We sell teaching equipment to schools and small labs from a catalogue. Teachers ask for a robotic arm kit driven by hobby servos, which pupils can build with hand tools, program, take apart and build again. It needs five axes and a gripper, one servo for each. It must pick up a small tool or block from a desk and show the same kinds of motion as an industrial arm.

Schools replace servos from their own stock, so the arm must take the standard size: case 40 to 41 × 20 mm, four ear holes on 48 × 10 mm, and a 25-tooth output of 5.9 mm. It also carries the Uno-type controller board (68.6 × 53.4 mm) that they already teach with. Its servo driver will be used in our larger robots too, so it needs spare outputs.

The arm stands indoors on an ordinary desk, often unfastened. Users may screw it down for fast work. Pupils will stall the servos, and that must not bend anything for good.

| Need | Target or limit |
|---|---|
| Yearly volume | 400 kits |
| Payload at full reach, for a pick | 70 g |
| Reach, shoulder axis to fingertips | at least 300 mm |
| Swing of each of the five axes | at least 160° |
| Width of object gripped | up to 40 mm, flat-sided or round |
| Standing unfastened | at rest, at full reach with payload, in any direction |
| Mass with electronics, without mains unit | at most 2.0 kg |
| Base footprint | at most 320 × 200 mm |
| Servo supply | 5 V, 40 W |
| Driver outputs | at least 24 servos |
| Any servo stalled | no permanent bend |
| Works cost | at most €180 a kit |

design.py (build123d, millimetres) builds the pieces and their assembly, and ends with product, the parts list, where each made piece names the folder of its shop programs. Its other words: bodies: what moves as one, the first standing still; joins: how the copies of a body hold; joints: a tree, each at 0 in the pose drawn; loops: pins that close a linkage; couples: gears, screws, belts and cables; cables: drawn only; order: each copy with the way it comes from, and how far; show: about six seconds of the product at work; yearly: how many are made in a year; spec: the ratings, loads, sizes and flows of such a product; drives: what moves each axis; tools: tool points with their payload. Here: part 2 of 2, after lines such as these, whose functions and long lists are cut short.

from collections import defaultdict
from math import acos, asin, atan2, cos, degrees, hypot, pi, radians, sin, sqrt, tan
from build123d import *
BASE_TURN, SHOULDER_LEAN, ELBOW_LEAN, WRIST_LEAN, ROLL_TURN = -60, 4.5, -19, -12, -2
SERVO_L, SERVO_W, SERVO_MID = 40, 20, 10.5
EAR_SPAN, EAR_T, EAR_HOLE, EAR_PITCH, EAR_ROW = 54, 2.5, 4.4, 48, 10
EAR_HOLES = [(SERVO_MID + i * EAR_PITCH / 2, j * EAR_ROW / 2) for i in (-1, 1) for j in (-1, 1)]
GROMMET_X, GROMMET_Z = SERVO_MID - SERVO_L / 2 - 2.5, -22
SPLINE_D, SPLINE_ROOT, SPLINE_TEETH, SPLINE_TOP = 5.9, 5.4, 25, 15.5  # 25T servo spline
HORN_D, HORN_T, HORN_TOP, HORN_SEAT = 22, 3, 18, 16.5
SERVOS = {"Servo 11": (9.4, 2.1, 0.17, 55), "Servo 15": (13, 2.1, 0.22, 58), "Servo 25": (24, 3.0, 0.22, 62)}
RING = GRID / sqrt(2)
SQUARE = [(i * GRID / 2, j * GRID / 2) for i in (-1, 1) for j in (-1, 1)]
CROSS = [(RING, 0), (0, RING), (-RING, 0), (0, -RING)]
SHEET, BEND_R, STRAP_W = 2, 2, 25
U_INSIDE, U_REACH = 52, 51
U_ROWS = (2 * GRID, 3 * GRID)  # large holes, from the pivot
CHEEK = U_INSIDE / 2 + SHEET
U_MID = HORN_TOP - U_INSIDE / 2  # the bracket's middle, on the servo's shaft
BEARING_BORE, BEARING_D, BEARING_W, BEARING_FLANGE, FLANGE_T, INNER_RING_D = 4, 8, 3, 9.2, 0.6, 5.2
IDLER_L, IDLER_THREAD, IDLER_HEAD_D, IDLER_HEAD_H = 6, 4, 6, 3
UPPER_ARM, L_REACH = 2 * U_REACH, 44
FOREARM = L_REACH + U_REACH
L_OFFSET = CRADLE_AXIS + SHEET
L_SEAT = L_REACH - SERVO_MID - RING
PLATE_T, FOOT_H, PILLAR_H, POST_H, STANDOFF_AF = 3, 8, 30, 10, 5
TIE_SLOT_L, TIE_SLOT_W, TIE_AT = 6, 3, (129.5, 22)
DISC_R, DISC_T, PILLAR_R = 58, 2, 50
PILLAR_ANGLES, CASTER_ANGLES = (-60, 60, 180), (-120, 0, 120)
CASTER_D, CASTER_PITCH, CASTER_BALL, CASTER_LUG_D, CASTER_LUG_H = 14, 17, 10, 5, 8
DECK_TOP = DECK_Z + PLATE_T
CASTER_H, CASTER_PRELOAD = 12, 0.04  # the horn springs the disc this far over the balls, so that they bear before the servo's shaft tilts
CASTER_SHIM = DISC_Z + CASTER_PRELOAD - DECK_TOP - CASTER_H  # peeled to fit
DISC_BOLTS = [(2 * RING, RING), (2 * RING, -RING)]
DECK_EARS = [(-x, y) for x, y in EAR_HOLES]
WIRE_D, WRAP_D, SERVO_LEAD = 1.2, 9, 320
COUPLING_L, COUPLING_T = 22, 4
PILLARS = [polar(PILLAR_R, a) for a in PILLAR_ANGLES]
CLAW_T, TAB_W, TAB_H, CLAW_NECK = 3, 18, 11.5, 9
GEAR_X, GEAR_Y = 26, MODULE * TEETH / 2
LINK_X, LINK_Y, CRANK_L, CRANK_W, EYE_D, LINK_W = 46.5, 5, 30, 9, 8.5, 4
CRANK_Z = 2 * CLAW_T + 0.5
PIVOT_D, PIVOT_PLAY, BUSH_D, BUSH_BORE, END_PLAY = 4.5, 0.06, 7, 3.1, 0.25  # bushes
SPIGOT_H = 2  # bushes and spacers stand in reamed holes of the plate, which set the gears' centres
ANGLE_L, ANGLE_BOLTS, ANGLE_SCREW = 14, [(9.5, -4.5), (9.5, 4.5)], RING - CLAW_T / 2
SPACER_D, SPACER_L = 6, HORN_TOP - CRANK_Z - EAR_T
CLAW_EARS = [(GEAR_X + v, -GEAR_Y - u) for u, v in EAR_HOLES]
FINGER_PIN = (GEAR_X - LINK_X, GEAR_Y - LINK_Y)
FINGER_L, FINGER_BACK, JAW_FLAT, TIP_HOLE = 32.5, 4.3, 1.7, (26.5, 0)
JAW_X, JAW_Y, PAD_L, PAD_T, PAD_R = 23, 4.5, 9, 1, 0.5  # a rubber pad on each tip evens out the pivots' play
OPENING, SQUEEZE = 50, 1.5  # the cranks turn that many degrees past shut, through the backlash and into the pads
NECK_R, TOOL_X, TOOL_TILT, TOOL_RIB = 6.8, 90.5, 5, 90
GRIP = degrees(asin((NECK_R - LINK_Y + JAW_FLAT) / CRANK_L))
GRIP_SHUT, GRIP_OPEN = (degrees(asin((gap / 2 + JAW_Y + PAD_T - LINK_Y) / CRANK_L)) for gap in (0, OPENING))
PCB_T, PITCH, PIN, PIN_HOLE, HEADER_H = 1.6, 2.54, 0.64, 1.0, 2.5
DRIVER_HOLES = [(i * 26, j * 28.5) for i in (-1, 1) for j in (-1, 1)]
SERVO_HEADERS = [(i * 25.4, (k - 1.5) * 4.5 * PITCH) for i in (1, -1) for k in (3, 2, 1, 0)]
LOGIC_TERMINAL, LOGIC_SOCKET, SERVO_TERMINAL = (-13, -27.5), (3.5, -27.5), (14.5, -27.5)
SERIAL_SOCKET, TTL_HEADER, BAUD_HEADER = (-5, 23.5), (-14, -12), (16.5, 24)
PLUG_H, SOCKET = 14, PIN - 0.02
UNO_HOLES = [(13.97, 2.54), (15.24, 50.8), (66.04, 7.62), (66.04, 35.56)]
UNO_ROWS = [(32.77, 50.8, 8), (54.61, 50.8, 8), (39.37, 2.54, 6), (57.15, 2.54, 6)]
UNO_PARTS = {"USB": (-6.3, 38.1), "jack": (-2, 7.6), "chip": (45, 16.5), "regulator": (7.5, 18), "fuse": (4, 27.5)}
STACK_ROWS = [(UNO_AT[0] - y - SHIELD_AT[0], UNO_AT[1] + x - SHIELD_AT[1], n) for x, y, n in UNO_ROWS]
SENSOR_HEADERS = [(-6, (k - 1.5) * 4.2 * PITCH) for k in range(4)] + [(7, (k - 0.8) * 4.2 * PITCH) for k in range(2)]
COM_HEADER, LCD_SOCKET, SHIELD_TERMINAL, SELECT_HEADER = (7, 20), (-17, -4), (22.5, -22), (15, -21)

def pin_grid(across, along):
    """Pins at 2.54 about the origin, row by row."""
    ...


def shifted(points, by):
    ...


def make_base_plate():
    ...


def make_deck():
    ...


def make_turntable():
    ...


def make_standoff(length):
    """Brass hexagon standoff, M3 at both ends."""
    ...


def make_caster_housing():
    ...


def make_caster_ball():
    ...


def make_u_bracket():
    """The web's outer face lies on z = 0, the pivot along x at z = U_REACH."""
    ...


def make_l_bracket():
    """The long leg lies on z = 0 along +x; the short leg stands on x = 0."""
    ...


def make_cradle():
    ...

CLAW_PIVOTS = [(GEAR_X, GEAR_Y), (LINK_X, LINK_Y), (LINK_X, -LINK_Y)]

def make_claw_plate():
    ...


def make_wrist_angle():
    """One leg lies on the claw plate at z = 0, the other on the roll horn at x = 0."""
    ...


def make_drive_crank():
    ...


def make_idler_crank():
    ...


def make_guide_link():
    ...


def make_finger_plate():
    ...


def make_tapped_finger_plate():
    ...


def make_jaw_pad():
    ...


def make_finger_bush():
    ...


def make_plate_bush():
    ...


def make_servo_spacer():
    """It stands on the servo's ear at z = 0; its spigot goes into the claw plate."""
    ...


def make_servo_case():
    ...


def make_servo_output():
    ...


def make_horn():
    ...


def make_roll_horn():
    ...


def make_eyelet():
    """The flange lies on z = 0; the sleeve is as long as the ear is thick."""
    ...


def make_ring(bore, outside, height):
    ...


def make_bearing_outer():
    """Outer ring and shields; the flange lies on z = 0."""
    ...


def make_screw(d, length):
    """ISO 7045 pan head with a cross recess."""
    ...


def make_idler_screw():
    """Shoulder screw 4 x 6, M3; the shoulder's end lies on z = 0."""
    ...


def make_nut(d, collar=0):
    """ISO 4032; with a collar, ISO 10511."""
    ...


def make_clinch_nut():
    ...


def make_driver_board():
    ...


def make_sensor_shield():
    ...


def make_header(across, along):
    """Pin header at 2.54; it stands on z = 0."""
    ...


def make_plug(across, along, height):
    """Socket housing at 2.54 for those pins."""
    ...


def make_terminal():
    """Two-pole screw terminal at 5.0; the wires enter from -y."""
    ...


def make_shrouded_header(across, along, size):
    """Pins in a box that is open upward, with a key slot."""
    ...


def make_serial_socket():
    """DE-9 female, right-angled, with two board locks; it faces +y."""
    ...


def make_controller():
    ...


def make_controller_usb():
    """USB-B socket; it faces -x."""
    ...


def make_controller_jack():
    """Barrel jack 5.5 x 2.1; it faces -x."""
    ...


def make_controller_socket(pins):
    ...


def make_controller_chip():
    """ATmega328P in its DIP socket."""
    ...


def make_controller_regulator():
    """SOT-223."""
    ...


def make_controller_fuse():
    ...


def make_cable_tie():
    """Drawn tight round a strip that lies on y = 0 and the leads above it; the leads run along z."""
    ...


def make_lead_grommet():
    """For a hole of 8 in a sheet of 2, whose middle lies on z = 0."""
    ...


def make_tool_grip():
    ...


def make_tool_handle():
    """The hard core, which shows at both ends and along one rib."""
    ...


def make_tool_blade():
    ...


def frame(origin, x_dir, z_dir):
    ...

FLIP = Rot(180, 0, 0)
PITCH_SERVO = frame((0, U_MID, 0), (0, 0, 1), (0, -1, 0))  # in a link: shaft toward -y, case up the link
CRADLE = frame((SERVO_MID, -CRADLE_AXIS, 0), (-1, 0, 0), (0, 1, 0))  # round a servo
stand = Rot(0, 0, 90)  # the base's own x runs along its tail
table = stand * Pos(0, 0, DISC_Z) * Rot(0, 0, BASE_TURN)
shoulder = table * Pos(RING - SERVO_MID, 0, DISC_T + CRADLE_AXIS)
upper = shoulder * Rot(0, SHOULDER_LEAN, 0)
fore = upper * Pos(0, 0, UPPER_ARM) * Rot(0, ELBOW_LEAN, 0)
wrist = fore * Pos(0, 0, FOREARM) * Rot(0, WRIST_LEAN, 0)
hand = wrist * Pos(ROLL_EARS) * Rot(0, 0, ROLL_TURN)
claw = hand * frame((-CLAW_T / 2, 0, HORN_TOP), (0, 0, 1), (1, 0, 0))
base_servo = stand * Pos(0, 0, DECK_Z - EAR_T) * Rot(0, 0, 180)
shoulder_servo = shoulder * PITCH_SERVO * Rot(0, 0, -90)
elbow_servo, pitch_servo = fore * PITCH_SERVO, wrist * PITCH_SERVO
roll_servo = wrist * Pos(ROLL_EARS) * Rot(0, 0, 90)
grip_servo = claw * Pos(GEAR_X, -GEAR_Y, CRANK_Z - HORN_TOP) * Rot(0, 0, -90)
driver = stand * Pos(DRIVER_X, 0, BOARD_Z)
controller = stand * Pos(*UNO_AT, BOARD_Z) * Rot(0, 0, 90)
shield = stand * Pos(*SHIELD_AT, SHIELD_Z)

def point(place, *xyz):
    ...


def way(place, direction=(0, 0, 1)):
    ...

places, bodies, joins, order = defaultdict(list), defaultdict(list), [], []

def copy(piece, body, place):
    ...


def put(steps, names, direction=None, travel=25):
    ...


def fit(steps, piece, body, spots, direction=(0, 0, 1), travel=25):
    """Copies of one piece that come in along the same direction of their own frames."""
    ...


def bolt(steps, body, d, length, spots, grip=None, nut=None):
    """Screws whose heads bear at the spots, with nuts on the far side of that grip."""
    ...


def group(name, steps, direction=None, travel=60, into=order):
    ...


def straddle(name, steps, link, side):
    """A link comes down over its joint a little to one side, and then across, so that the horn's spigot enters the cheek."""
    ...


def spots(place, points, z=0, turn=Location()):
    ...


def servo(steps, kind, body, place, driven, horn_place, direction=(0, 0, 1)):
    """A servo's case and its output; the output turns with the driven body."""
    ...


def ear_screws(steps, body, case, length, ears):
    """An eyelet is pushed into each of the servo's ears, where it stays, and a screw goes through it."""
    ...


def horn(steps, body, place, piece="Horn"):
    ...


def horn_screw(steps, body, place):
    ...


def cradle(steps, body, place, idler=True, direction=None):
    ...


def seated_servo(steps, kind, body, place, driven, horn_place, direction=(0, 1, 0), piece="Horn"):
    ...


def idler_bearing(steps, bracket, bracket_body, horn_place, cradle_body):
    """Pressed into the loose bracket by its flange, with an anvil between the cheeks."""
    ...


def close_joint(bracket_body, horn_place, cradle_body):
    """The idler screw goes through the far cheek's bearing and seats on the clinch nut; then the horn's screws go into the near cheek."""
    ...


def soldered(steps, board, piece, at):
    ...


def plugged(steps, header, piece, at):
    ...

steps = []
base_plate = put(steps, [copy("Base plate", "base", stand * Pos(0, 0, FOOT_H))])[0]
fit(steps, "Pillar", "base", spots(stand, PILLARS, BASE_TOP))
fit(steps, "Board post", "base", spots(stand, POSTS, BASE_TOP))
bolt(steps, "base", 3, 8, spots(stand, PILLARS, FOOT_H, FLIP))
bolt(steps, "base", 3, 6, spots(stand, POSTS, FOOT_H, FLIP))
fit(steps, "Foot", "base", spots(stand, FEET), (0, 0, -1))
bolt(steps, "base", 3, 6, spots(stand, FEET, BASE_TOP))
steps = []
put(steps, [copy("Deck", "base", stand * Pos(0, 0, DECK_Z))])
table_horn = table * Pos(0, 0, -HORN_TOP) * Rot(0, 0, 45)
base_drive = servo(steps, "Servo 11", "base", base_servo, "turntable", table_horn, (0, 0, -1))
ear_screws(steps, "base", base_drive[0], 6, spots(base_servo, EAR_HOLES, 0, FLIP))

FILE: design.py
casters = [stand * Rot(0, 0, a) * Pos(PILLAR_R, 0, DECK_TOP + CASTER_SHIM) for a in CASTER_ANGLES]
lugs = [caster * Pos(0, j * CASTER_PITCH / 2, -CASTER_SHIM) for caster in casters for j in (-1, 1)]
fit(steps, "Caster shim", "base", lugs)
for k, caster in enumerate(casters, 1):
    put(steps, [copy("Caster housing", "base", caster), copy("Caster ball", f"ball {k}", caster * Pos(0, 0, CASTER_H - CASTER_BALL / 2))], [0, 0, 1])
bolt(steps, "base", 2, 8, [lug * Pos(0, 0, -PLATE_T) * FLIP for lug in lugs])
horn(steps, "turntable", table_horn)
horn_screw(steps, "turntable", table_horn)
group("deck", steps, [0, 0, 1])
bolt(order, "base", 3, 8, spots(stand, PILLARS, DECK_TOP))

# Turntable and shoulder
steps = []
put(steps, [copy("Turntable", "turntable", table)])
cradle(steps, "turntable", shoulder_servo, direction=[0, 0, 1])
bolt(steps, "turntable", 2, 6, spots(table, DISC_BOLTS, DISC_T + SHEET), DISC_T + SHEET)
group("turntable", steps, [0, 0, 1])
bolt(order, "turntable", 2, 8, spots(table, CROSS, DISC_T + SHEET))
shoulder_horn = upper * PITCH_SERVO
shoulder_drive = seated_servo(order, "Servo 25", "turntable", shoulder_servo, "upper arm", shoulder_horn)

# Upper arm: two U-brackets web to web
steps = []
web = upper * Pos(0, 0, U_REACH) * Rot(0, 0, 90)
elbow_horn, pitch_horn = upper * Pos(0, 0, UPPER_ARM) * PITCH_SERVO, fore * Pos(0, 0, FOREARM) * PITCH_SERVO
lower_u = put(steps, [copy("U-bracket", "upper arm", web * FLIP)])[0]
idler_bearing(steps, lower_u, "upper arm", shoulder_horn, "turntable")
upper_u = fit(steps, "U-bracket", "upper arm", [web])[0]
idler_bearing(steps, upper_u, "upper arm", elbow_horn, "forearm")
bolt(steps, "upper arm", 2, 6, spots(web, SQUARE, SHEET), 2 * SHEET)
straddle("upper arm", steps, upper, -1)
close_joint("upper arm", shoulder_horn, "turntable")

# Forearm: cradle, L-bracket and the third U-bracket
steps = []
angle = fore * frame((L_OFFSET, 0, L_REACH), (0, 0, -1), (-1, 0, 0))
web = fore * Pos(0, 0, L_REACH) * Rot(0, 0, 90)
fore_u = put(steps, [copy("U-bracket", "forearm", web)])[0]
idler_bearing(steps, fore_u, "forearm", pitch_horn, "wrist")
put(steps, [copy("L-bracket", "forearm", angle)], way(fore, (0, 0, -1)))
bolt(steps, "forearm", 2, 6, spots(web, SQUARE, SHEET), 2 * SHEET)
cradle(steps, "forearm", elbow_servo, direction=way(fore, (0, 0, -1)))
bolt(steps, "forearm", 2, 6, spots(angle * Pos(L_SEAT, 0), CROSS, 2 * SHEET), 2 * SHEET)
elbow_drive = seated_servo(steps, "Servo 15", "forearm", elbow_servo, "upper arm", elbow_horn)
straddle("forearm", steps, fore, 1)
close_joint("upper arm", elbow_horn, "forearm")

# Wrist: two cradles back to back, crossed, and on the roll horn the two angles that take the claw
steps = []
cradle(steps, "wrist", pitch_servo)
cradle(steps, "wrist", roll_servo * Pos(2 * SERVO_MID, 0) * Rot(0, 0, 180), False, way(wrist, (1, 0, 0)))
bolt(steps, "wrist", 2, 6, spots(pitch_servo * CRADLE * Pos(-RING, U_MID), CROSS, SHEET), 2 * SHEET)
roll_horn = hand * Rot(0, 0, 45)
pitch_drive = seated_servo(steps, "Servo 15", "wrist", pitch_servo, "forearm", pitch_horn)
roll_drive = seated_servo(steps, "Servo 11", "wrist", roll_servo, "hand", roll_horn, (0, -1, 0), "Roll horn")
horn_screw(steps, "hand", roll_horn)
fit(steps, "Wrist angle", "hand", [claw * Pos(0, 0, CLAW_T), claw * FLIP], (1, 0, 0))
bolt(steps, "hand", 2, 6, spots(hand, CROSS[::2], HORN_TOP + SHEET))
straddle("wrist", steps, wrist, 1)
close_joint("forearm", pitch_horn, "wrist")

# The claw is built flat on the bench: plate, spacers and servo
bench = []
swing = {side: Rot(0, 0, side * GRIP) for side in (-1, 1)}
cranks = {side: claw * Pos(GEAR_X, side * GEAR_Y, CRANK_Z) * swing[side] for side in (-1, 1)}
grip_horn = cranks[-1] * Pos(0, 0, -HORN_TOP) * Rot(0, 0, 45)
put(bench, [copy("Claw plate", "hand", claw)])
fit(bench, "Servo spacer", "hand", spots(grip_servo, EAR_HOLES, EAR_T), (0, 0, -1))
bolt(bench, "hand", 3, 6, spots(claw, CLAW_EARS, CLAW_T))
grip_drive = servo(bench, "Servo 11", "hand", grip_servo, "drive crank", grip_horn, (0, 0, -1))
ear_screws(bench, "hand", grip_drive[0], 8, spots(grip_servo, EAR_HOLES, 0, FLIP))
horn(bench, "drive crank", grip_horn)
horn_screw(bench, "drive crank", grip_horn)

# Fingers, cranks and guide links
fit(bench, "Plate bush", "hand", spots(claw, CLAW_PIVOTS, CRANK_Z))
links = {side: claw * Pos(LINK_X, side * LINK_Y, CRANK_Z) * swing[side] for side in (-1, 1)}
for side, crank, name in ((-1, "Drive crank", "far"), (1, "Idler crank", "near")):
    steps, body = [], f"{name} finger"
    knuckle = links[side] * Pos(CRANK_L, 0, -CRANK_Z) * swing[-side]
    plates = [knuckle * Pos(0, 0, (k + (side < 0)) * CLAW_T) * (FLIP if side < 0 else Location()) for k in (0, 1)]
    jaw = put(steps, [copy("Tapped finger plate", body, plates[0])]) + put(steps, [copy("Finger plate", body, plates[1])], way(claw))
    bolt(steps, body, 3, 8, [knuckle * Pos(TIP_HOLE[0], side * TIP_HOLE[1], 2 * CLAW_T)])
    pivots = [(0, 0), (FINGER_PIN[0], side * FINGER_PIN[1])]
    fit(steps, "Finger bush", body, spots(knuckle, pivots, CRANK_Z))
    fit(steps, crank, crank.lower(), [cranks[side]])
    fit(steps, "Guide link", f"{name} link", [links[side]])
    bolt(steps, body, 3, 16, spots(knuckle, pivots, CRANK_Z + CLAW_T + END_PLAY), CRANK_Z + CLAW_T + END_PLAY, "Lock nut M3")
    pad = fit(steps, "Jaw pad", body, [knuckle * Pos(JAW_X + PAD_L / 2, -side * JAW_Y, CLAW_T) * Rot(side * 90, 0, 0)], travel=10)[0]
    joins.extend([pad, plate, "glue"] for plate in jaw)
    group(body, steps, way(claw), into=bench)
bolt(bench, "drive crank", 2, 6, spots(cranks[-1], CROSS[::2], CLAW_T))
bolt(bench, "hand", 3, 16, spots(claw, CLAW_PIVOTS, CRANK_Z + CLAW_T + END_PLAY), CRANK_Z + CLAW_T + END_PLAY, "Lock nut M3")

# The finished claw slides between the wrist angles; two screws hold it, and free it again
group("claw", bench, way(hand), 30)
bolt(order, "hand", 3, 10, spots(claw, ANGLE_BOLTS, CLAW_T + SHEET), CLAW_T + 2 * SHEET)

# Servo driver
steps, top = [], driver * Pos(0, 0, PCB_T)
board = put(steps, [copy("Driver board", "base", driver)])[0]
servo_headers = soldered(steps, board, "Header 3x4", spots(top, SERVO_HEADERS))
ttl_header = soldered(steps, board, "Header 3x1", spots(top, [TTL_HEADER]))[0]
baud_header = soldered(steps, board, "Header 2x2", spots(top, [BAUD_HEADER]))[0]
for piece, at in (("Logic terminal", LOGIC_TERMINAL), ("Logic socket", LOGIC_SOCKET), ("Power terminal", SERVO_TERMINAL), ("Serial socket", SERIAL_SOCKET)):
    soldered(steps, board, piece, spots(top, [at]))
plugged(steps, baud_header, "Baud jumper", spots(top, shifted(pin_grid(2, 1), BAUD_HEADER), HEADER_H))
group("driver", steps, [0, 0, 1], 15)
bolt(order, "base", 3, 6, spots(top, DRIVER_HOLES))

# Controller and sensor shield
top = controller * Pos(0, 0, PCB_T)
board = copy("Controller", "base", controller)
sockets = [copy(f"Controller socket {n}", "base", top * Pos(x, y)) for x, y, n in UNO_ROWS]
fittings = [copy(f"Controller {part}", "base", top * Pos(at)) for part, at in UNO_PARTS.items()]
joins.extend([name, board, "solder"] for name in sockets + fittings)
put(order, [board, *sockets, *fittings], [0, 0, 1])
bolt(order, "base", 3, 6, spots(top, UNO_HOLES))
steps, top = [], shield * Pos(0, 0, PCB_T)
board = put(steps, [copy("Sensor shield", "base", shield)])[0]
for (x, y, n), socket in zip(STACK_ROWS, sockets):
    joins.append([soldered(steps, board, f"Header 1x{n}", [shield * Pos(x, y) * FLIP])[0], socket, "press"])
soldered(steps, board, "Header 3x4", spots(top, SENSOR_HEADERS))
com_header = soldered(steps, board, "Header 3x1", spots(top, [COM_HEADER]))[0]
select_header = soldered(steps, board, "Header 1x2", spots(top, [SELECT_HEADER]))[0]
soldered(steps, board, "Display socket", spots(top, [LCD_SOCKET]))
soldered(steps, board, "Power terminal", spots(top, [SHIELD_TERMINAL]))
plugged(steps, select_header, "Supply jumper", spots(top, [SELECT_HEADER], HEADER_H))
group("shield", steps, [0, 0, 1])

# ---------------------------------------------------------------- the leads' ways, their plugs and their ties

DOWN, WRAP_X, WRAP_Y = (0, 0, -1), (WRAP_D - STRAP_W) / 2, CHEEK + WRAP_D / 2
FORE_TIE, UPPER_TIE = FOREARM - U_ROWS[1], UPPER_ARM - U_ROWS[1]
channels = [driver * Pos(SERVO_HEADERS[k // 4]) * Pos(0, (1.5 - k % 4) * PITCH, PCB_T + HEADER_H) for k in range(6)]
base_tie = stand * Pos(*TIE_AT, FOOT_H)


def via(body, place, *points):
    return [(body, Vector(point(place, *p))) for p in points]


def course(stations, first, last, across, twist=0):
    """Each station with its heading, and with the way across the flat lead there, which twists that far from each to the next."""
    at = [p for _, p in stations]
    ahead = [Vector(first), *((b - a).normalized() + (c - b).normalized() for a, b, c in zip(at, at[1:], at[2:])), Vector(last)]
    out, across = [], Vector(across)
    for (body, p), heading in zip(stations, (v.normalized() for v in ahead)):
        across = (across - heading * across.dot(heading)).normalized()
        out.append((body, p, heading, across))
        across = across.rotate(Axis((0, 0, 0), heading), twist)
    return out


# The spiral wrap is tied to the forearm and to the upper arm, and bows out round the elbow between them
# From the upper arm it hangs free in an arch to the base, which is the slack for base and shoulder.
ARCH = [(100, 54, 120), (110, 28, 116), (109, 5, 112), (111, -9, 103), (119, -11, 85), (128, -9, 62)]
wrap = course(via("forearm", fore, (WRAP_X, WRAP_Y + 1, FORE_TIE + 10), (WRAP_X, WRAP_Y, FORE_TIE), (WRAP_X, WRAP_Y + 2, FORE_TIE - 12), (-11, 47, 22))
              + via("upper arm", upper, (-11, 52, 97), (WRAP_X, WRAP_Y + 2, UPPER_TIE + 12), (WRAP_X, WRAP_Y, UPPER_TIE), (WRAP_X, WRAP_Y + 3, UPPER_TIE - 13), (-11, 54, 34))
              + via("turntable", shoulder, (-11, 80, 33), (-4, 104, 41)) + via("base", stand, *ARCH), way(fore, DOWN), DOWN, way(fore, (1, 0, 0)))


def servo_run(channel, body, place, stations, wrapped_from=None, loop=(0, 16)):
    """From the servo's grommet through the stations, along the spiral wrap if it joins it, under the base's tie, and over a loop to its channel."""
    plug, layer, (swing, rise) = channels[channel], (channel - 3.5) * 1.1 * WIRE_D, loop
    inside = [] if wrapped_from is None else [(b, p + heading.cross(across) * layer, heading, across) for b, p, heading, across in wrap[wrapped_from:]]
    start = via(body, place, (GROMMET_X, 0, GROMMET_Z)) + stations
    high, turn = PLATE_T + (5.9 - channel) * WIRE_D, 6 + channel * 1.1 * WIRE_D
    down = via("base", base_tie, (0, -27 + high, 36)) if inside else []
    tied = via("base", base_tie, (0, -8 - turn, high + turn), (0, -5, high), (0, -1, high), (0, 3, high), (0, 4 + turn, high + turn), (0, 4 + turn, 32))
    end = down + tied + via("base", plug, (swing, 9 + channel * WIRE_D, PLUG_H + rise), (0, 1, PLUG_H + rise / 2), (0, 0, PLUG_H))
    run = course(start + [w[:2] for w in inside] + end, way(place, (-1, 0, 0)), DOWN, way(place, (0, 1, 0)))
    run[len(start):len(start) + len(inside)] = inside
    return run


# The shoulder's lead keeps its slack between the cheeks, and leaves by a grommet that swings with the far one
# The elbow's and the wrist's leads pass the far cheek's edge beyond the sweep of their cradles.
SHOULDER_COUPLING = (91, 17, 53)
runs = [
    servo_run(0, "base", base_servo, via("base", stand, (34, 0, 16.5), (80, -12, 14), (112, -14, 14), (127, -9, 18)), loop=(2, 14)),
    servo_run(1, "turntable", shoulder_servo, via("turntable", shoulder, (-17, 11, 6), (-22, -3, 19))
              + via("upper arm", upper, (-12, -14, 30), (-5, -13, 43), (0, 4, 42), (0, 20, U_ROWS[1]), (0, 32, U_ROWS[1]), (1, 44, 27))
              + via("turntable", shoulder, (-3, 66, 12), (-4, 92, 18), (9, 88, 27)) + via("base", stand, (77, 21, 77), SHOULDER_COUPLING, (112, 0, 46), (128, -3, 38)), loop=(3, 18)),
    servo_run(2, "forearm", elbow_servo, via("upper arm", upper, (1, 8, 79), (-3, -6, 72), (-12, -3, 66), (-18, 14, 68), (-19, 28, 73), (-15, 36, 76)), 6, (4, 20)),
    servo_run(3, "wrist", pitch_servo, via("forearm", fore, (2, 8, 73), (0, -8, 68), (1, -6, 55), (-1, 10, 50), (-13, 20, 49.5), (-19, 30, 49.5), (-15, 37, 44)), 3, (4, 22)),
    servo_run(4, "wrist", roll_servo, via("wrist", wrist, (32, -20, 3), (42, -18, -1), (45, 0, 0), (44, 20, 1), (30, 42, -1)) + via("forearm", fore, (4, 50, 86)), 0, (4, 24)),
    servo_run(5, "hand", grip_servo, via("hand", claw, (22, 5, -36), (12, 5, -37), (7, 2, -31), (9, -3, -19), (8, -17, -11))
              + via("wrist", wrist, (30, 30, 42), (42, 32, 25), (34, 42, 9)) + via("forearm", fore, (-1, 53, 90)), 0, (4, 26)),
]

# Only the base servo's own lead reaches the driver; the others take an extension, of 150, 150, 300, 400 and 400 from the shoulder up
couplings = {channel: min(range(len(runs[channel])), key=lambda k: (runs[channel][k][1] - near).length) for channel, near in
             ((1, Vector(point(stand, *SHOULDER_COUPLING))), (2, wrap[13][1]), (3, wrap[12][1]), (4, wrap[8][1]), (5, wrap[4][1]))}
for channel, spot in enumerate(channels):
    plugged(order, servo_headers[channel // 4], "Extension plug" if channel in couplings else "Plug", [spot])
link_ends = spots(driver, [TTL_HEADER], PCB_T + HEADER_H) + spots(shield, [COM_HEADER], PCB_T + HEADER_H)
for header, spot in zip((ttl_header, com_header), link_ends):
    plugged(order, header, "Plug", [spot])
fit(order, "Lead grommet", "upper arm", [upper * Pos(0, CHEEK - SHEET / 2, U_ROWS[1]) * Rot(-90, 0, 0)], travel=8)
for body, held, place in (("forearm", fore_u, fore * Pos(WRAP_X, CHEEK - SHEET, FORE_TIE)), ("upper arm", upper_u, upper * Pos(WRAP_X, CHEEK - SHEET, UPPER_TIE)),
                          ("base", base_plate, base_tie * Rot(90, 0, 0))):
    tie = copy("Cable tie", body, place)
    order.append({"put": [tie], "in_place": "tied"})
    joins.append([tie, held, "tie"])

tool = claw * Pos(TOOL_X, 0, CLAW_T) * Rot(0, -TOOL_TILT, 0)
put(order, [copy(f"Screwdriver {part}", "hand", tool) for part in ("handle", "grip", "blade")], way(tool), 110)

SCREWS = [(2, 6), (2, 8), (3, 6), (3, 8), (3, 10), (3, 16)]


def copies(piece, shape):
    return [place * shape for place in places[piece]]


if __name__ == "__main__":
    case, output, terminal, jumper, plug = make_servo_case(), make_servo_output(), make_terminal(), make_plug(1, 2, 7), make_plug(3, 1, PLUG_H)
    assembly = Compound(children=[
        *copies("Base plate", make_base_plate()),  # Base plate
        *copies("Deck", make_deck()),  # Deck
        *copies("Turntable", make_turntable()),  # Turntable
        *copies("Cradle", make_cradle()),  # Cradle
        *copies("U-bracket", make_u_bracket()),  # U-bracket
        *copies("L-bracket", make_l_bracket()),  # L-bracket
        *copies("Claw plate", make_claw_plate()),  # Claw plate
        *copies("Wrist angle", make_wrist_angle()),  # Wrist angle
        *copies("Drive crank", make_drive_crank()),  # Drive crank
        *copies("Idler crank", make_idler_crank()),  # Idler crank
        *copies("Guide link", make_guide_link()),  # Guide link
        *copies("Finger plate", make_finger_plate()),  # Finger plate
        *copies("Tapped finger plate", make_tapped_finger_plate()),  # Tapped finger plate
        *copies("Jaw pad", make_jaw_pad()),  # Jaw pad
        *copies("Finger bush", make_finger_bush()),  # Finger bush
        *copies("Plate bush", make_plate_bush()),  # Plate bush
        *copies("Servo spacer", make_servo_spacer()),  # Servo spacer
        *copies("Driver board", make_driver_board()),  # Driver board
        *copies("Sensor shield", make_sensor_shield()),  # Sensor shield
        *copies("Servo 11 case", case),  # Servo 11 case
        *copies("Servo 11 output", output),  # Servo 11 output
        *copies("Servo 15 case", case),  # Servo 15 case
        *copies("Servo 15 output", output),  # Servo 15 output
        *copies("Servo 25 case", case),  # Servo 25 case
        *copies("Servo 25 output", output),  # Servo 25 output
        *copies("Horn", make_horn()),  # Horn
        *copies("Roll horn", make_roll_horn()),  # Roll horn
        *copies("Eyelet", make_eyelet()),  # Eyelet
        *copies("Bearing outer ring", make_bearing_outer()),  # Bearing outer ring
        *copies("Bearing inner ring", make_ring(BEARING_BORE, INNER_RING_D, BEARING_W)),  # Bearing inner ring
        *copies("Idler screw", make_idler_screw()),  # Idler screw
        *copies("Caster shim", make_ring(2.2, CASTER_LUG_D, CASTER_SHIM)),  # Caster shim
        *copies("Caster housing", make_caster_housing()),  # Caster housing
        *copies("Caster ball", make_caster_ball()),  # Caster ball
        *copies("Foot", make_standoff(FOOT_H)),  # Foot
        *copies("Pillar", make_standoff(PILLAR_H)),  # Pillar
        *copies("Board post", make_standoff(POST_H)),  # Board post
        *copies("Screw M2x6", make_screw(2, 6)),  # Screw M2x6
        *copies("Screw M2x8", make_screw(2, 8)),  # Screw M2x8
        *copies("Screw M3x6", make_screw(3, 6)),  # Screw M3x6
        *copies("Screw M3x8", make_screw(3, 8)),  # Screw M3x8
        *copies("Screw M3x10", make_screw(3, 10)),  # Screw M3x10
        *copies("Screw M3x16", make_screw(3, 16)),  # Screw M3x16
        *copies("Horn screw", make_screw(3, 6)),  # Horn screw
        *copies("Nut M2", make_nut(2)),  # Nut M2
        *copies("Nut M3", make_nut(3)),  # Nut M3
        *copies("Lock nut M3", make_nut(3, 1.6)),  # Lock nut M3
        *copies("Clinch nut", make_clinch_nut()),  # Clinch nut
        *copies("Header 3x4", make_header(3, 4)),  # Header 3x4
        *copies("Header 3x1", make_header(3, 1)),  # Header 3x1
        *copies("Header 2x2", make_header(2, 2)),  # Header 2x2
        *copies("Header 1x2", make_header(1, 2)),  # Header 1x2
        *copies("Header 1x6", make_header(1, 6)),  # Header 1x6
        *copies("Header 1x8", make_header(1, 8)),  # Header 1x8
        *copies("Logic terminal", terminal),  # Logic terminal
        *copies("Power terminal", terminal),  # Power terminal
        *copies("Logic socket", make_shrouded_header(2, 1, (7.5, 5.8, 7))),  # Logic socket
        *copies("Display socket", make_shrouded_header(2, 7, (8.9, 25.4, 8.9))),  # Display socket
        *copies("Serial socket", make_serial_socket()),  # Serial socket
        *copies("Baud jumper", jumper),  # Baud jumper
        *copies("Supply jumper", jumper),  # Supply jumper
        *copies("Plug", plug),  # Plug
        *copies("Extension plug", plug),  # Extension plug
        *copies("Cable tie", make_cable_tie()),  # Cable tie
        *copies("Lead grommet", make_lead_grommet()),  # Lead grommet
        *copies("Controller", make_controller()),  # Controller
        *copies("Controller USB", make_controller_usb()),  # Controller USB
        *copies("Controller jack", make_controller_jack()),  # Controller jack
        *copies("Controller chip", make_controller_chip()),  # Controller chip
        *copies("Controller regulator", make_controller_regulator()),  # Controller regulator
        *copies("Controller fuse", make_controller_fuse()),  # Controller fuse
        *copies("Controller socket 8", make_controller_socket(8)),  # Controller socket 8
        *copies("Controller socket 6", make_controller_socket(6)),  # Controller socket 6
        *copies("Screwdriver handle", make_tool_handle()),  # Screwdriver handle
        *copies("Screwdriver grip", make_tool_grip()),  # Screwdriver grip
        *copies("Screwdriver blade", make_tool_blade()),  # Screwdriver blade
    ])


# ---------------------------------------------------------------- the product

def made(name, material, finish, **more):
    return {name: {"folder": name.lower().replace(" ", "_").replace("-", "_"), "material": material, "finish": finish, **more}}


def bought(name, sold_as, material, finish, grams, **more):
    return {name: {"bought": sold_as, "material": material, "finish": finish, "grams": grams, **more}}


def tapped(d, points, z0, z1):
    return [{"male": False, "d": d, "pitch": {2: 0.4, 3: 0.5}[d], "from": [x, y, z0], "to": [x, y, z1]} for x, y in points]


def servo_pieces(kind):
    stall, amps, _, grams = SERVOS[kind]
    sold_as = f"standard metal-gear servo 4.8 to 6 V, {stall} kg cm and {amps} A at stall on 5 V, 180 degrees, 25T, lead {SERVO_LEAD} mm"
    return (bought(f"{kind} case", sold_as, "PA6", "black plastic", grams - 1.5)
            | bought(f"{kind} output", sold_as, "brass", "brass", 1.5, threads=tapped(3, [(0, 0)], SPLINE_TOP, SPLINE_TOP - 7)))


def hinge(name, on, moves, place, axis, limits=None):
    return {"name": name, "type": "hinge", "on": on, "moves": moves, "at": point(place), "axis": way(place, axis)} | ({"range": limits} if limits else {})


def rating(servo_pair):
    return SERVOS[servo_pair[0].split(" case")[0]]


def drive(joint, by):
    stall, _, seconds, _ = rating(by)
    return {"joint": joint, "by": by, "rated": round(stall * 0.049, 2), "peak": round(stall * 0.098, 2), "speed": round(60 / seconds), "brake": False}


DRIVES = {"base": base_drive, "shoulder": shoulder_drive, "elbow": elbow_drive, "wrist pitch": pitch_drive, "wrist roll": roll_drive, "grip": grip_drive}
SILVER, UNO, TOOL = "aluminium", "Uno controller board, ATmega328P, 5 V", "small screwdriver"
ALLOY, HORN_ALLOY, STEEL = "aluminium 5052-H32", "aluminium 6061-T6", "mild steel S235"
IDLER = "flanged ball bearing MF84ZZ 4 x 8 x 3"
CASTER = "mini ball caster, 10 mm ball, greased"

SERVO_WIRES = ("#e8681c", "#c81e1e", "#5a2a1c")  # signal, supply, ground
EXTENSION_WIRES = ("#f0f0f0", "#c81e1e", "#202020")
LINK_WIRES = ("#f0f0f0", "#a01e3c", "#202020")  # the driver's TX, its RX, ground
WRAP_WHITE, WRAP_TURNS = "#f1e8ec", 12


def lead(run, colours, plug):
    """Three wires side by side along that run, which ends in the top of a plug, the first wire on its first pin."""
    row = Vector(way(plug, (1, 0, 0)))
    side = 1 if row.dot(run[-1][3]) > 0 else -1
    run = [(body, p, heading, across * side) for body, p, heading, across in run[:-1]] + [(*run[-1][:3], row)]
    return [{"d": WIRE_D, "finish": f"{colour} plastic", "through": [[body, list(p + across * k * WIRE_D), list(heading)] for body, p, heading, across in run]}
            for k, colour in zip((-1, 0, 1), colours)]


def servo_lead(channel):
    """The servo's own lead and, where that is too short, an extension; the plug and socket between them are one flat swelling"""
    wires = lead(runs[channel], SERVO_WIRES, channels[channel])
    if channel not in couplings:
        return wires
    k = couplings[channel]
    body, p, heading, across = runs[channel][k]
    own = [wire | {"through": wire["through"][:k + 1]} for wire in wires]
    onward = [wire | {"through": wire["through"][k:]} for wire in lead(runs[channel], EXTENSION_WIRES, channels[channel])]
    coupling = [{"d": COUPLING_T, "finish": "black plastic", "through": [[body, list(p + across * j * COUPLING_T / 2 + heading * i * COUPLING_L / 2), list(heading)] for i in (-1, 1)]}
                for j in (-1, 1)]
    return own + coupling + onward


def wrap_turn(start, end, d, colour):
    """A ring round the wrap's arch, between those fractions of its length."""
    return {"d": d, "finish": f"{colour} plastic", "through": [["base", list(arch @ f), list(arch % f)] for f in (start, end)]}


arch = Spline(*[station[1] for station in wrap[-len(ARCH):]], tangents=[station[2] for station in wrap[-len(ARCH):]])

# Supply: a fused mains unit that stands apart gives 5 V 8 A to the driver's red terminal, and 12 V 1.5 A to its green terminal and
# the controller's jack; it and its leads are left out. For logic the driver makes its own 3.3 V and the controller its own 5 V, which the shield shares.
# Each servo holds its motor, its potentiometer and their amplifier, and takes ground, 5 V and a pulse on one three-wire lead:
# channel 0 base, 1 shoulder, 2 elbow, 3 wrist pitch, 4 wrist roll, 5 grip. Each 3 A plug and extension bears its servo's stall current,
# and the driver's terminal and planes bear all six at stall, 13.5 A.
# The driver starts its channels one after another and ramps each move, so the servos draw by their load: 4.8 A at full reach
# with the payload and the claw stalled on it, and 7.8 A with the other five at their rated torque as well.
# There is no stop button and no brake: the driver's reset button stops all pulses, cutting the 5 V stops the arm, and it sinks.
# The shield's serial header, on D2 and D3, reaches the driver's TTL header by three wires: TX, RX and ground. D0 and D1 are left to USB.
cables = [
    *[wire for channel in range(len(runs)) for wire in servo_lead(channel)],
    *lead(course(via("base", link_ends[0], (0, 0, PLUG_H)) + via("base", stand, (76, -3, 80), (78, 6, 106), (96, 11, 96), (146, 15, 78)) + via("base", link_ends[1], (0, 0, PLUG_H)),
                 (0, 0, 1), DOWN, way(stand, (1, 0, 0)), 36), LINK_WIRES, link_ends[1]),
    # the spiral wrap as a sleeve with rings for its turns, swollen over the couplings and bound by two bands
    {"d": WRAP_D, "finish": f"{WRAP_WHITE} plastic", "through": [[body, list(p), list(heading)] for body, p, heading, _ in wrap]},
    *[wrap_turn(k / WRAP_TURNS, (k + 0.9) / WRAP_TURNS, d, WRAP_WHITE) for k, d in enumerate((12, 15, 15, 15, 15, 15, 12, 10, 10, 10, 10, 10))],
    wrap_turn(0.24, 0.25, 15.5, "#202020"),
    wrap_turn(0.57, 0.59, 12.5, "#c81e1e"),
]

product = {
    "name": "Six-servo aluminium desk arm",
    "yearly": 400,
    "pieces": {
        **made("Base plate", STEEL, "black paint"),
        **made("Deck", STEEL, "black paint", threads=tapped(3, DECK_EARS, 0, PLATE_T)),
        **{k: v for name in ("Turntable", "Cradle", "U-bracket", "L-bracket", "Claw plate", "Wrist angle", "Drive crank", "Idler crank", "Guide link", "Finger plate")
           for k, v in made(name, ALLOY, SILVER).items()},
        **made("Tapped finger plate", ALLOY, SILVER, threads=tapped(3, [TIP_HOLE], 0, CLAW_T)),
        **made("Jaw pad", "rubber NBR", "grey rubber"),
        **made("Finger bush", "brass C360", "nickel"),
        **made("Plate bush", "brass C360", "nickel"),
        **made("Servo spacer", "brass C360", "nickel", threads=tapped(3, [(0, 0)], 0, SPACER_L + SPIGOT_H)),
        **made("Driver board", "FR4", "#17407f plastic"),
        **made("Sensor shield", "FR4", "#17407f plastic"),
        **servo_pieces("Servo 11"), **servo_pieces("Servo 15"), **servo_pieces("Servo 25"),
        **made("Horn", HORN_ALLOY, "black anodised aluminium", threads=tapped(2, SQUARE, HORN_TOP, HORN_TOP - HORN_T)),
        **made("Roll horn", HORN_ALLOY, SILVER, threads=tapped(2, SQUARE, HORN_TOP, HORN_TOP - HORN_T)),
        **bought("Eyelet", "flanged servo eyelet 4.4 x 2.5, bore 3.1, flange 7", "brass", "nickel", 0.3),
        **bought("Bearing outer ring", IDLER, "steel", "steel", 0.45),
        **bought("Bearing inner ring", IDLER, "steel", "steel", 0.2),
        **bought("Idler screw", "socket shoulder screw 4 x 6, M3", "steel", "steel", 1.4,
                 threads=[{"male": True, "d": 3, "pitch": 0.5, "from": [0, 0, 0], "to": [0, 0, -IDLER_THREAD]}]),
        **bought("Caster shim", "laminated shim washer 2.2 x 5 x 1, peeled to fit", "steel", "steel", 0.06),
        **bought("Caster housing", CASTER, "PA6", "#efece2 plastic", 1.5, threads=tapped(2, [(0, -CASTER_PITCH / 2), (0, CASTER_PITCH / 2)], 0, CASTER_LUG_H)),
        **bought("Caster ball", CASTER, "steel", "chrome", 4.1),
        **bought("Foot", "hexagon standoff M3 x 8, female", "brass", "brass", 1, threads=tapped(3, [(0, 0)], 0, FOOT_H)),
        **bought("Pillar", "hexagon standoff M3 x 30, female", "brass", "brass", 4.5, threads=tapped(3, [(0, 0)], 0, 8) + tapped(3, [(0, 0)], PILLAR_H, PILLAR_H - 8)),
        **bought("Board post", "hexagon standoff M3 x 10, female", "brass", "nickel", 1.2, threads=tapped(3, [(0, 0)], 0, POST_H)),
        **{f"Screw M{d}x{length}": {"bought": f"ISO7045 M{d}x{length}", "finish": "nickel"} for d, length in SCREWS},
        "Horn screw": {"bought": "ISO7045 M3x6", "finish": "blackened steel"},
        "Nut M2": {"bought": "ISO4032 M2", "finish": "nickel"},
        "Nut M3": {"bought": "ISO4032 M3", "finish": "nickel"},
        "Lock nut M3": {"bought": "ISO10511 M3", "finish": "nickel"},
        "Clinch nut": {"bought": "CLINCH M3"},
        **{k: v for a, b in ((3, 4), (3, 1), (2, 2), (1, 2), (1, 6), (1, 8))
           for k, v in bought(f"Header {a}x{b}", f"pin header {a} x {b}, 2.54 mm, 3 A", "PBT", "black plastic", round(0.06 * a * b, 2)).items()},
        **bought("Logic terminal", "screw terminal 2 poles 5.0 mm 16 A, green", "PA6", "#4fb596 plastic", 1.8),
        **bought("Power terminal", "screw terminal 2 poles 5.0 mm 16 A, red", "PA6", "#d8283c plastic", 1.8),
        **bought("Logic socket", "keyed wire-to-board socket 2 poles 2.54 mm 3 A", "PA6", "#f0ece0 plastic", 0.3),
        **bought("Display socket", "box header 2 x 7, 2.54 mm", "PBT", "black plastic", 1.8),
        **bought("Serial socket", "DE-9 socket, right-angled", "PBT", "black plastic", 8),
        **bought("Baud jumper", "jumper 2.54 mm, black", "PBT", "black plastic", 0.1),
        **bought("Supply jumper", "jumper 2.54 mm, yellow", "PBT", "#f2c81e plastic", 0.1),
        **bought("Plug", "servo plug 3 poles 2.54 mm 3 A", "PBT", "black plastic", 0.5),
        **bought("Extension plug", "servo extension lead with plug and socket, 22 AWG, 3 A, 150 to 400 mm", "PBT", "black plastic", 0.5),
        **bought("Cable tie", "cable tie 2.5 x 100", "PA6", "black plastic", 0.2),
        **bought("Lead grommet", "slit rubber grommet for a hole of 8 in a sheet of 2, bore 5", "rubber", "black rubber", 0.3),
        **bought("Controller", UNO, "FR4", "#17407f plastic", 14),
        **bought("Controller USB", UNO, "steel", "nickel", 3.5),

        **bought("Controller jack", UNO, "PBT", "black plastic", 1.5),
        **bought("Controller chip", UNO, "PBT", "black plastic", 3.5),
        **bought("Controller regulator", UNO, "PBT", "black plastic", 0.1),
        **bought("Controller fuse", UNO, "brass", "brass", 0.1),
        **bought("Controller socket 8", UNO, "PBT", "black plastic", 0.7),
        **bought("Controller socket 6", UNO, "PBT", "black plastic", 0.5),
        **bought("Screwdriver handle", TOOL, "PP", "#ffc416 plastic", 12, prop=True),
        **bought("Screwdriver grip", TOOL, "rubber", "black rubber", 20, prop=True),
        **bought("Screwdriver blade", TOOL, "steel", "blackened steel", 8, prop=True),
    },
    "bodies": dict(bodies),
    "joins": joins,
    "joints": [
        hinge("base", "base", "turntable", table, (0, 0, 1), [-90 - BASE_TURN, 90 - BASE_TURN]),
        hinge("shoulder", "turntable", "upper arm", upper, (0, 1, 0), [-90 - SHOULDER_LEAN, 90 - SHOULDER_LEAN]),
        hinge("elbow", "upper arm", "forearm", fore, (0, 1, 0), [-90 - ELBOW_LEAN, 90 - ELBOW_LEAN]),
        hinge("wrist pitch", "forearm", "wrist", wrist, (0, 1, 0), [-160 - WRIST_LEAN, 20 - WRIST_LEAN]),  # further back, the roll servo's cradle meets the cheek
        hinge("wrist roll", "wrist", "hand", hand, (0, 0, 1), [-90 - ROLL_TURN, 90 - ROLL_TURN]),
        hinge("grip", "hand", "drive crank", cranks[-1], (0, 0, -1), [GRIP_SHUT - SQUEEZE - GRIP, GRIP_OPEN - GRIP]),
        hinge("idler", "hand", "idler crank", cranks[1], (0, 0, -1)),
        hinge("far finger", "drive crank", "far finger", cranks[-1] * Pos(CRANK_L, 0), (0, 0, 1)),
        hinge("near finger", "idler crank", "near finger", cranks[1] * Pos(CRANK_L, 0), (0, 0, 1)),
        hinge("far link", "hand", "far link", links[-1], (0, 0, 1)),
        hinge("near link", "hand", "near link", links[1], (0, 0, 1)),
        *[hinge(f"ball {k}", "base", f"ball {k}", caster * Pos(0, 0, CASTER_H - CASTER_BALL / 2), (1, 0, 0)) for k, caster in enumerate(casters, 1)],
    ],
    "loops": [{"between": [f"{name} link", f"{name} finger"], "at": point(links[side], CRANK_L, 0, 0), "axis": way(claw)} for side, name in ((-1, "far"), (1, "near"))],
    "couples": [{"follows": "idler", "drive": "grip", "ratio": -1, "between": ["Idler crank-1", "Drive crank-1"]}],
    "drives": [drive(joint, by) for joint, by in DRIVES.items()],
    "tools": [{"on": "Claw plate-1", "at": point(tool), "payload_kg": 0.07}],
    "cables": cables,
    "order": order,
    "show": [
        {"move": {"base": 120, "shoulder": -10, "elbow": -44, "wrist pitch": -75, "wrist roll": 90}, "seconds": 1.8},
        {"move": {"shoulder": -34}, "seconds": 0.7},
        {"move": {"grip": 45}, "seconds": 0.6},
        {"move": {"grip": 0}, "seconds": 0.6},
        {"move": {"shoulder": -10}, "seconds": 0.6},
        {"move": {"base": 0, "shoulder": 0, "elbow": 0, "wrist pitch": 0, "wrist roll": 0}, "seconds": 1.7},
    ],
    "spec": {"grams": 1830, "volts": 5, "watts": 40, "loads": [{"joint": joint, "newton_metres": drive(joint, by)["peak"]} for joint, by in DRIVES.items()]},
}
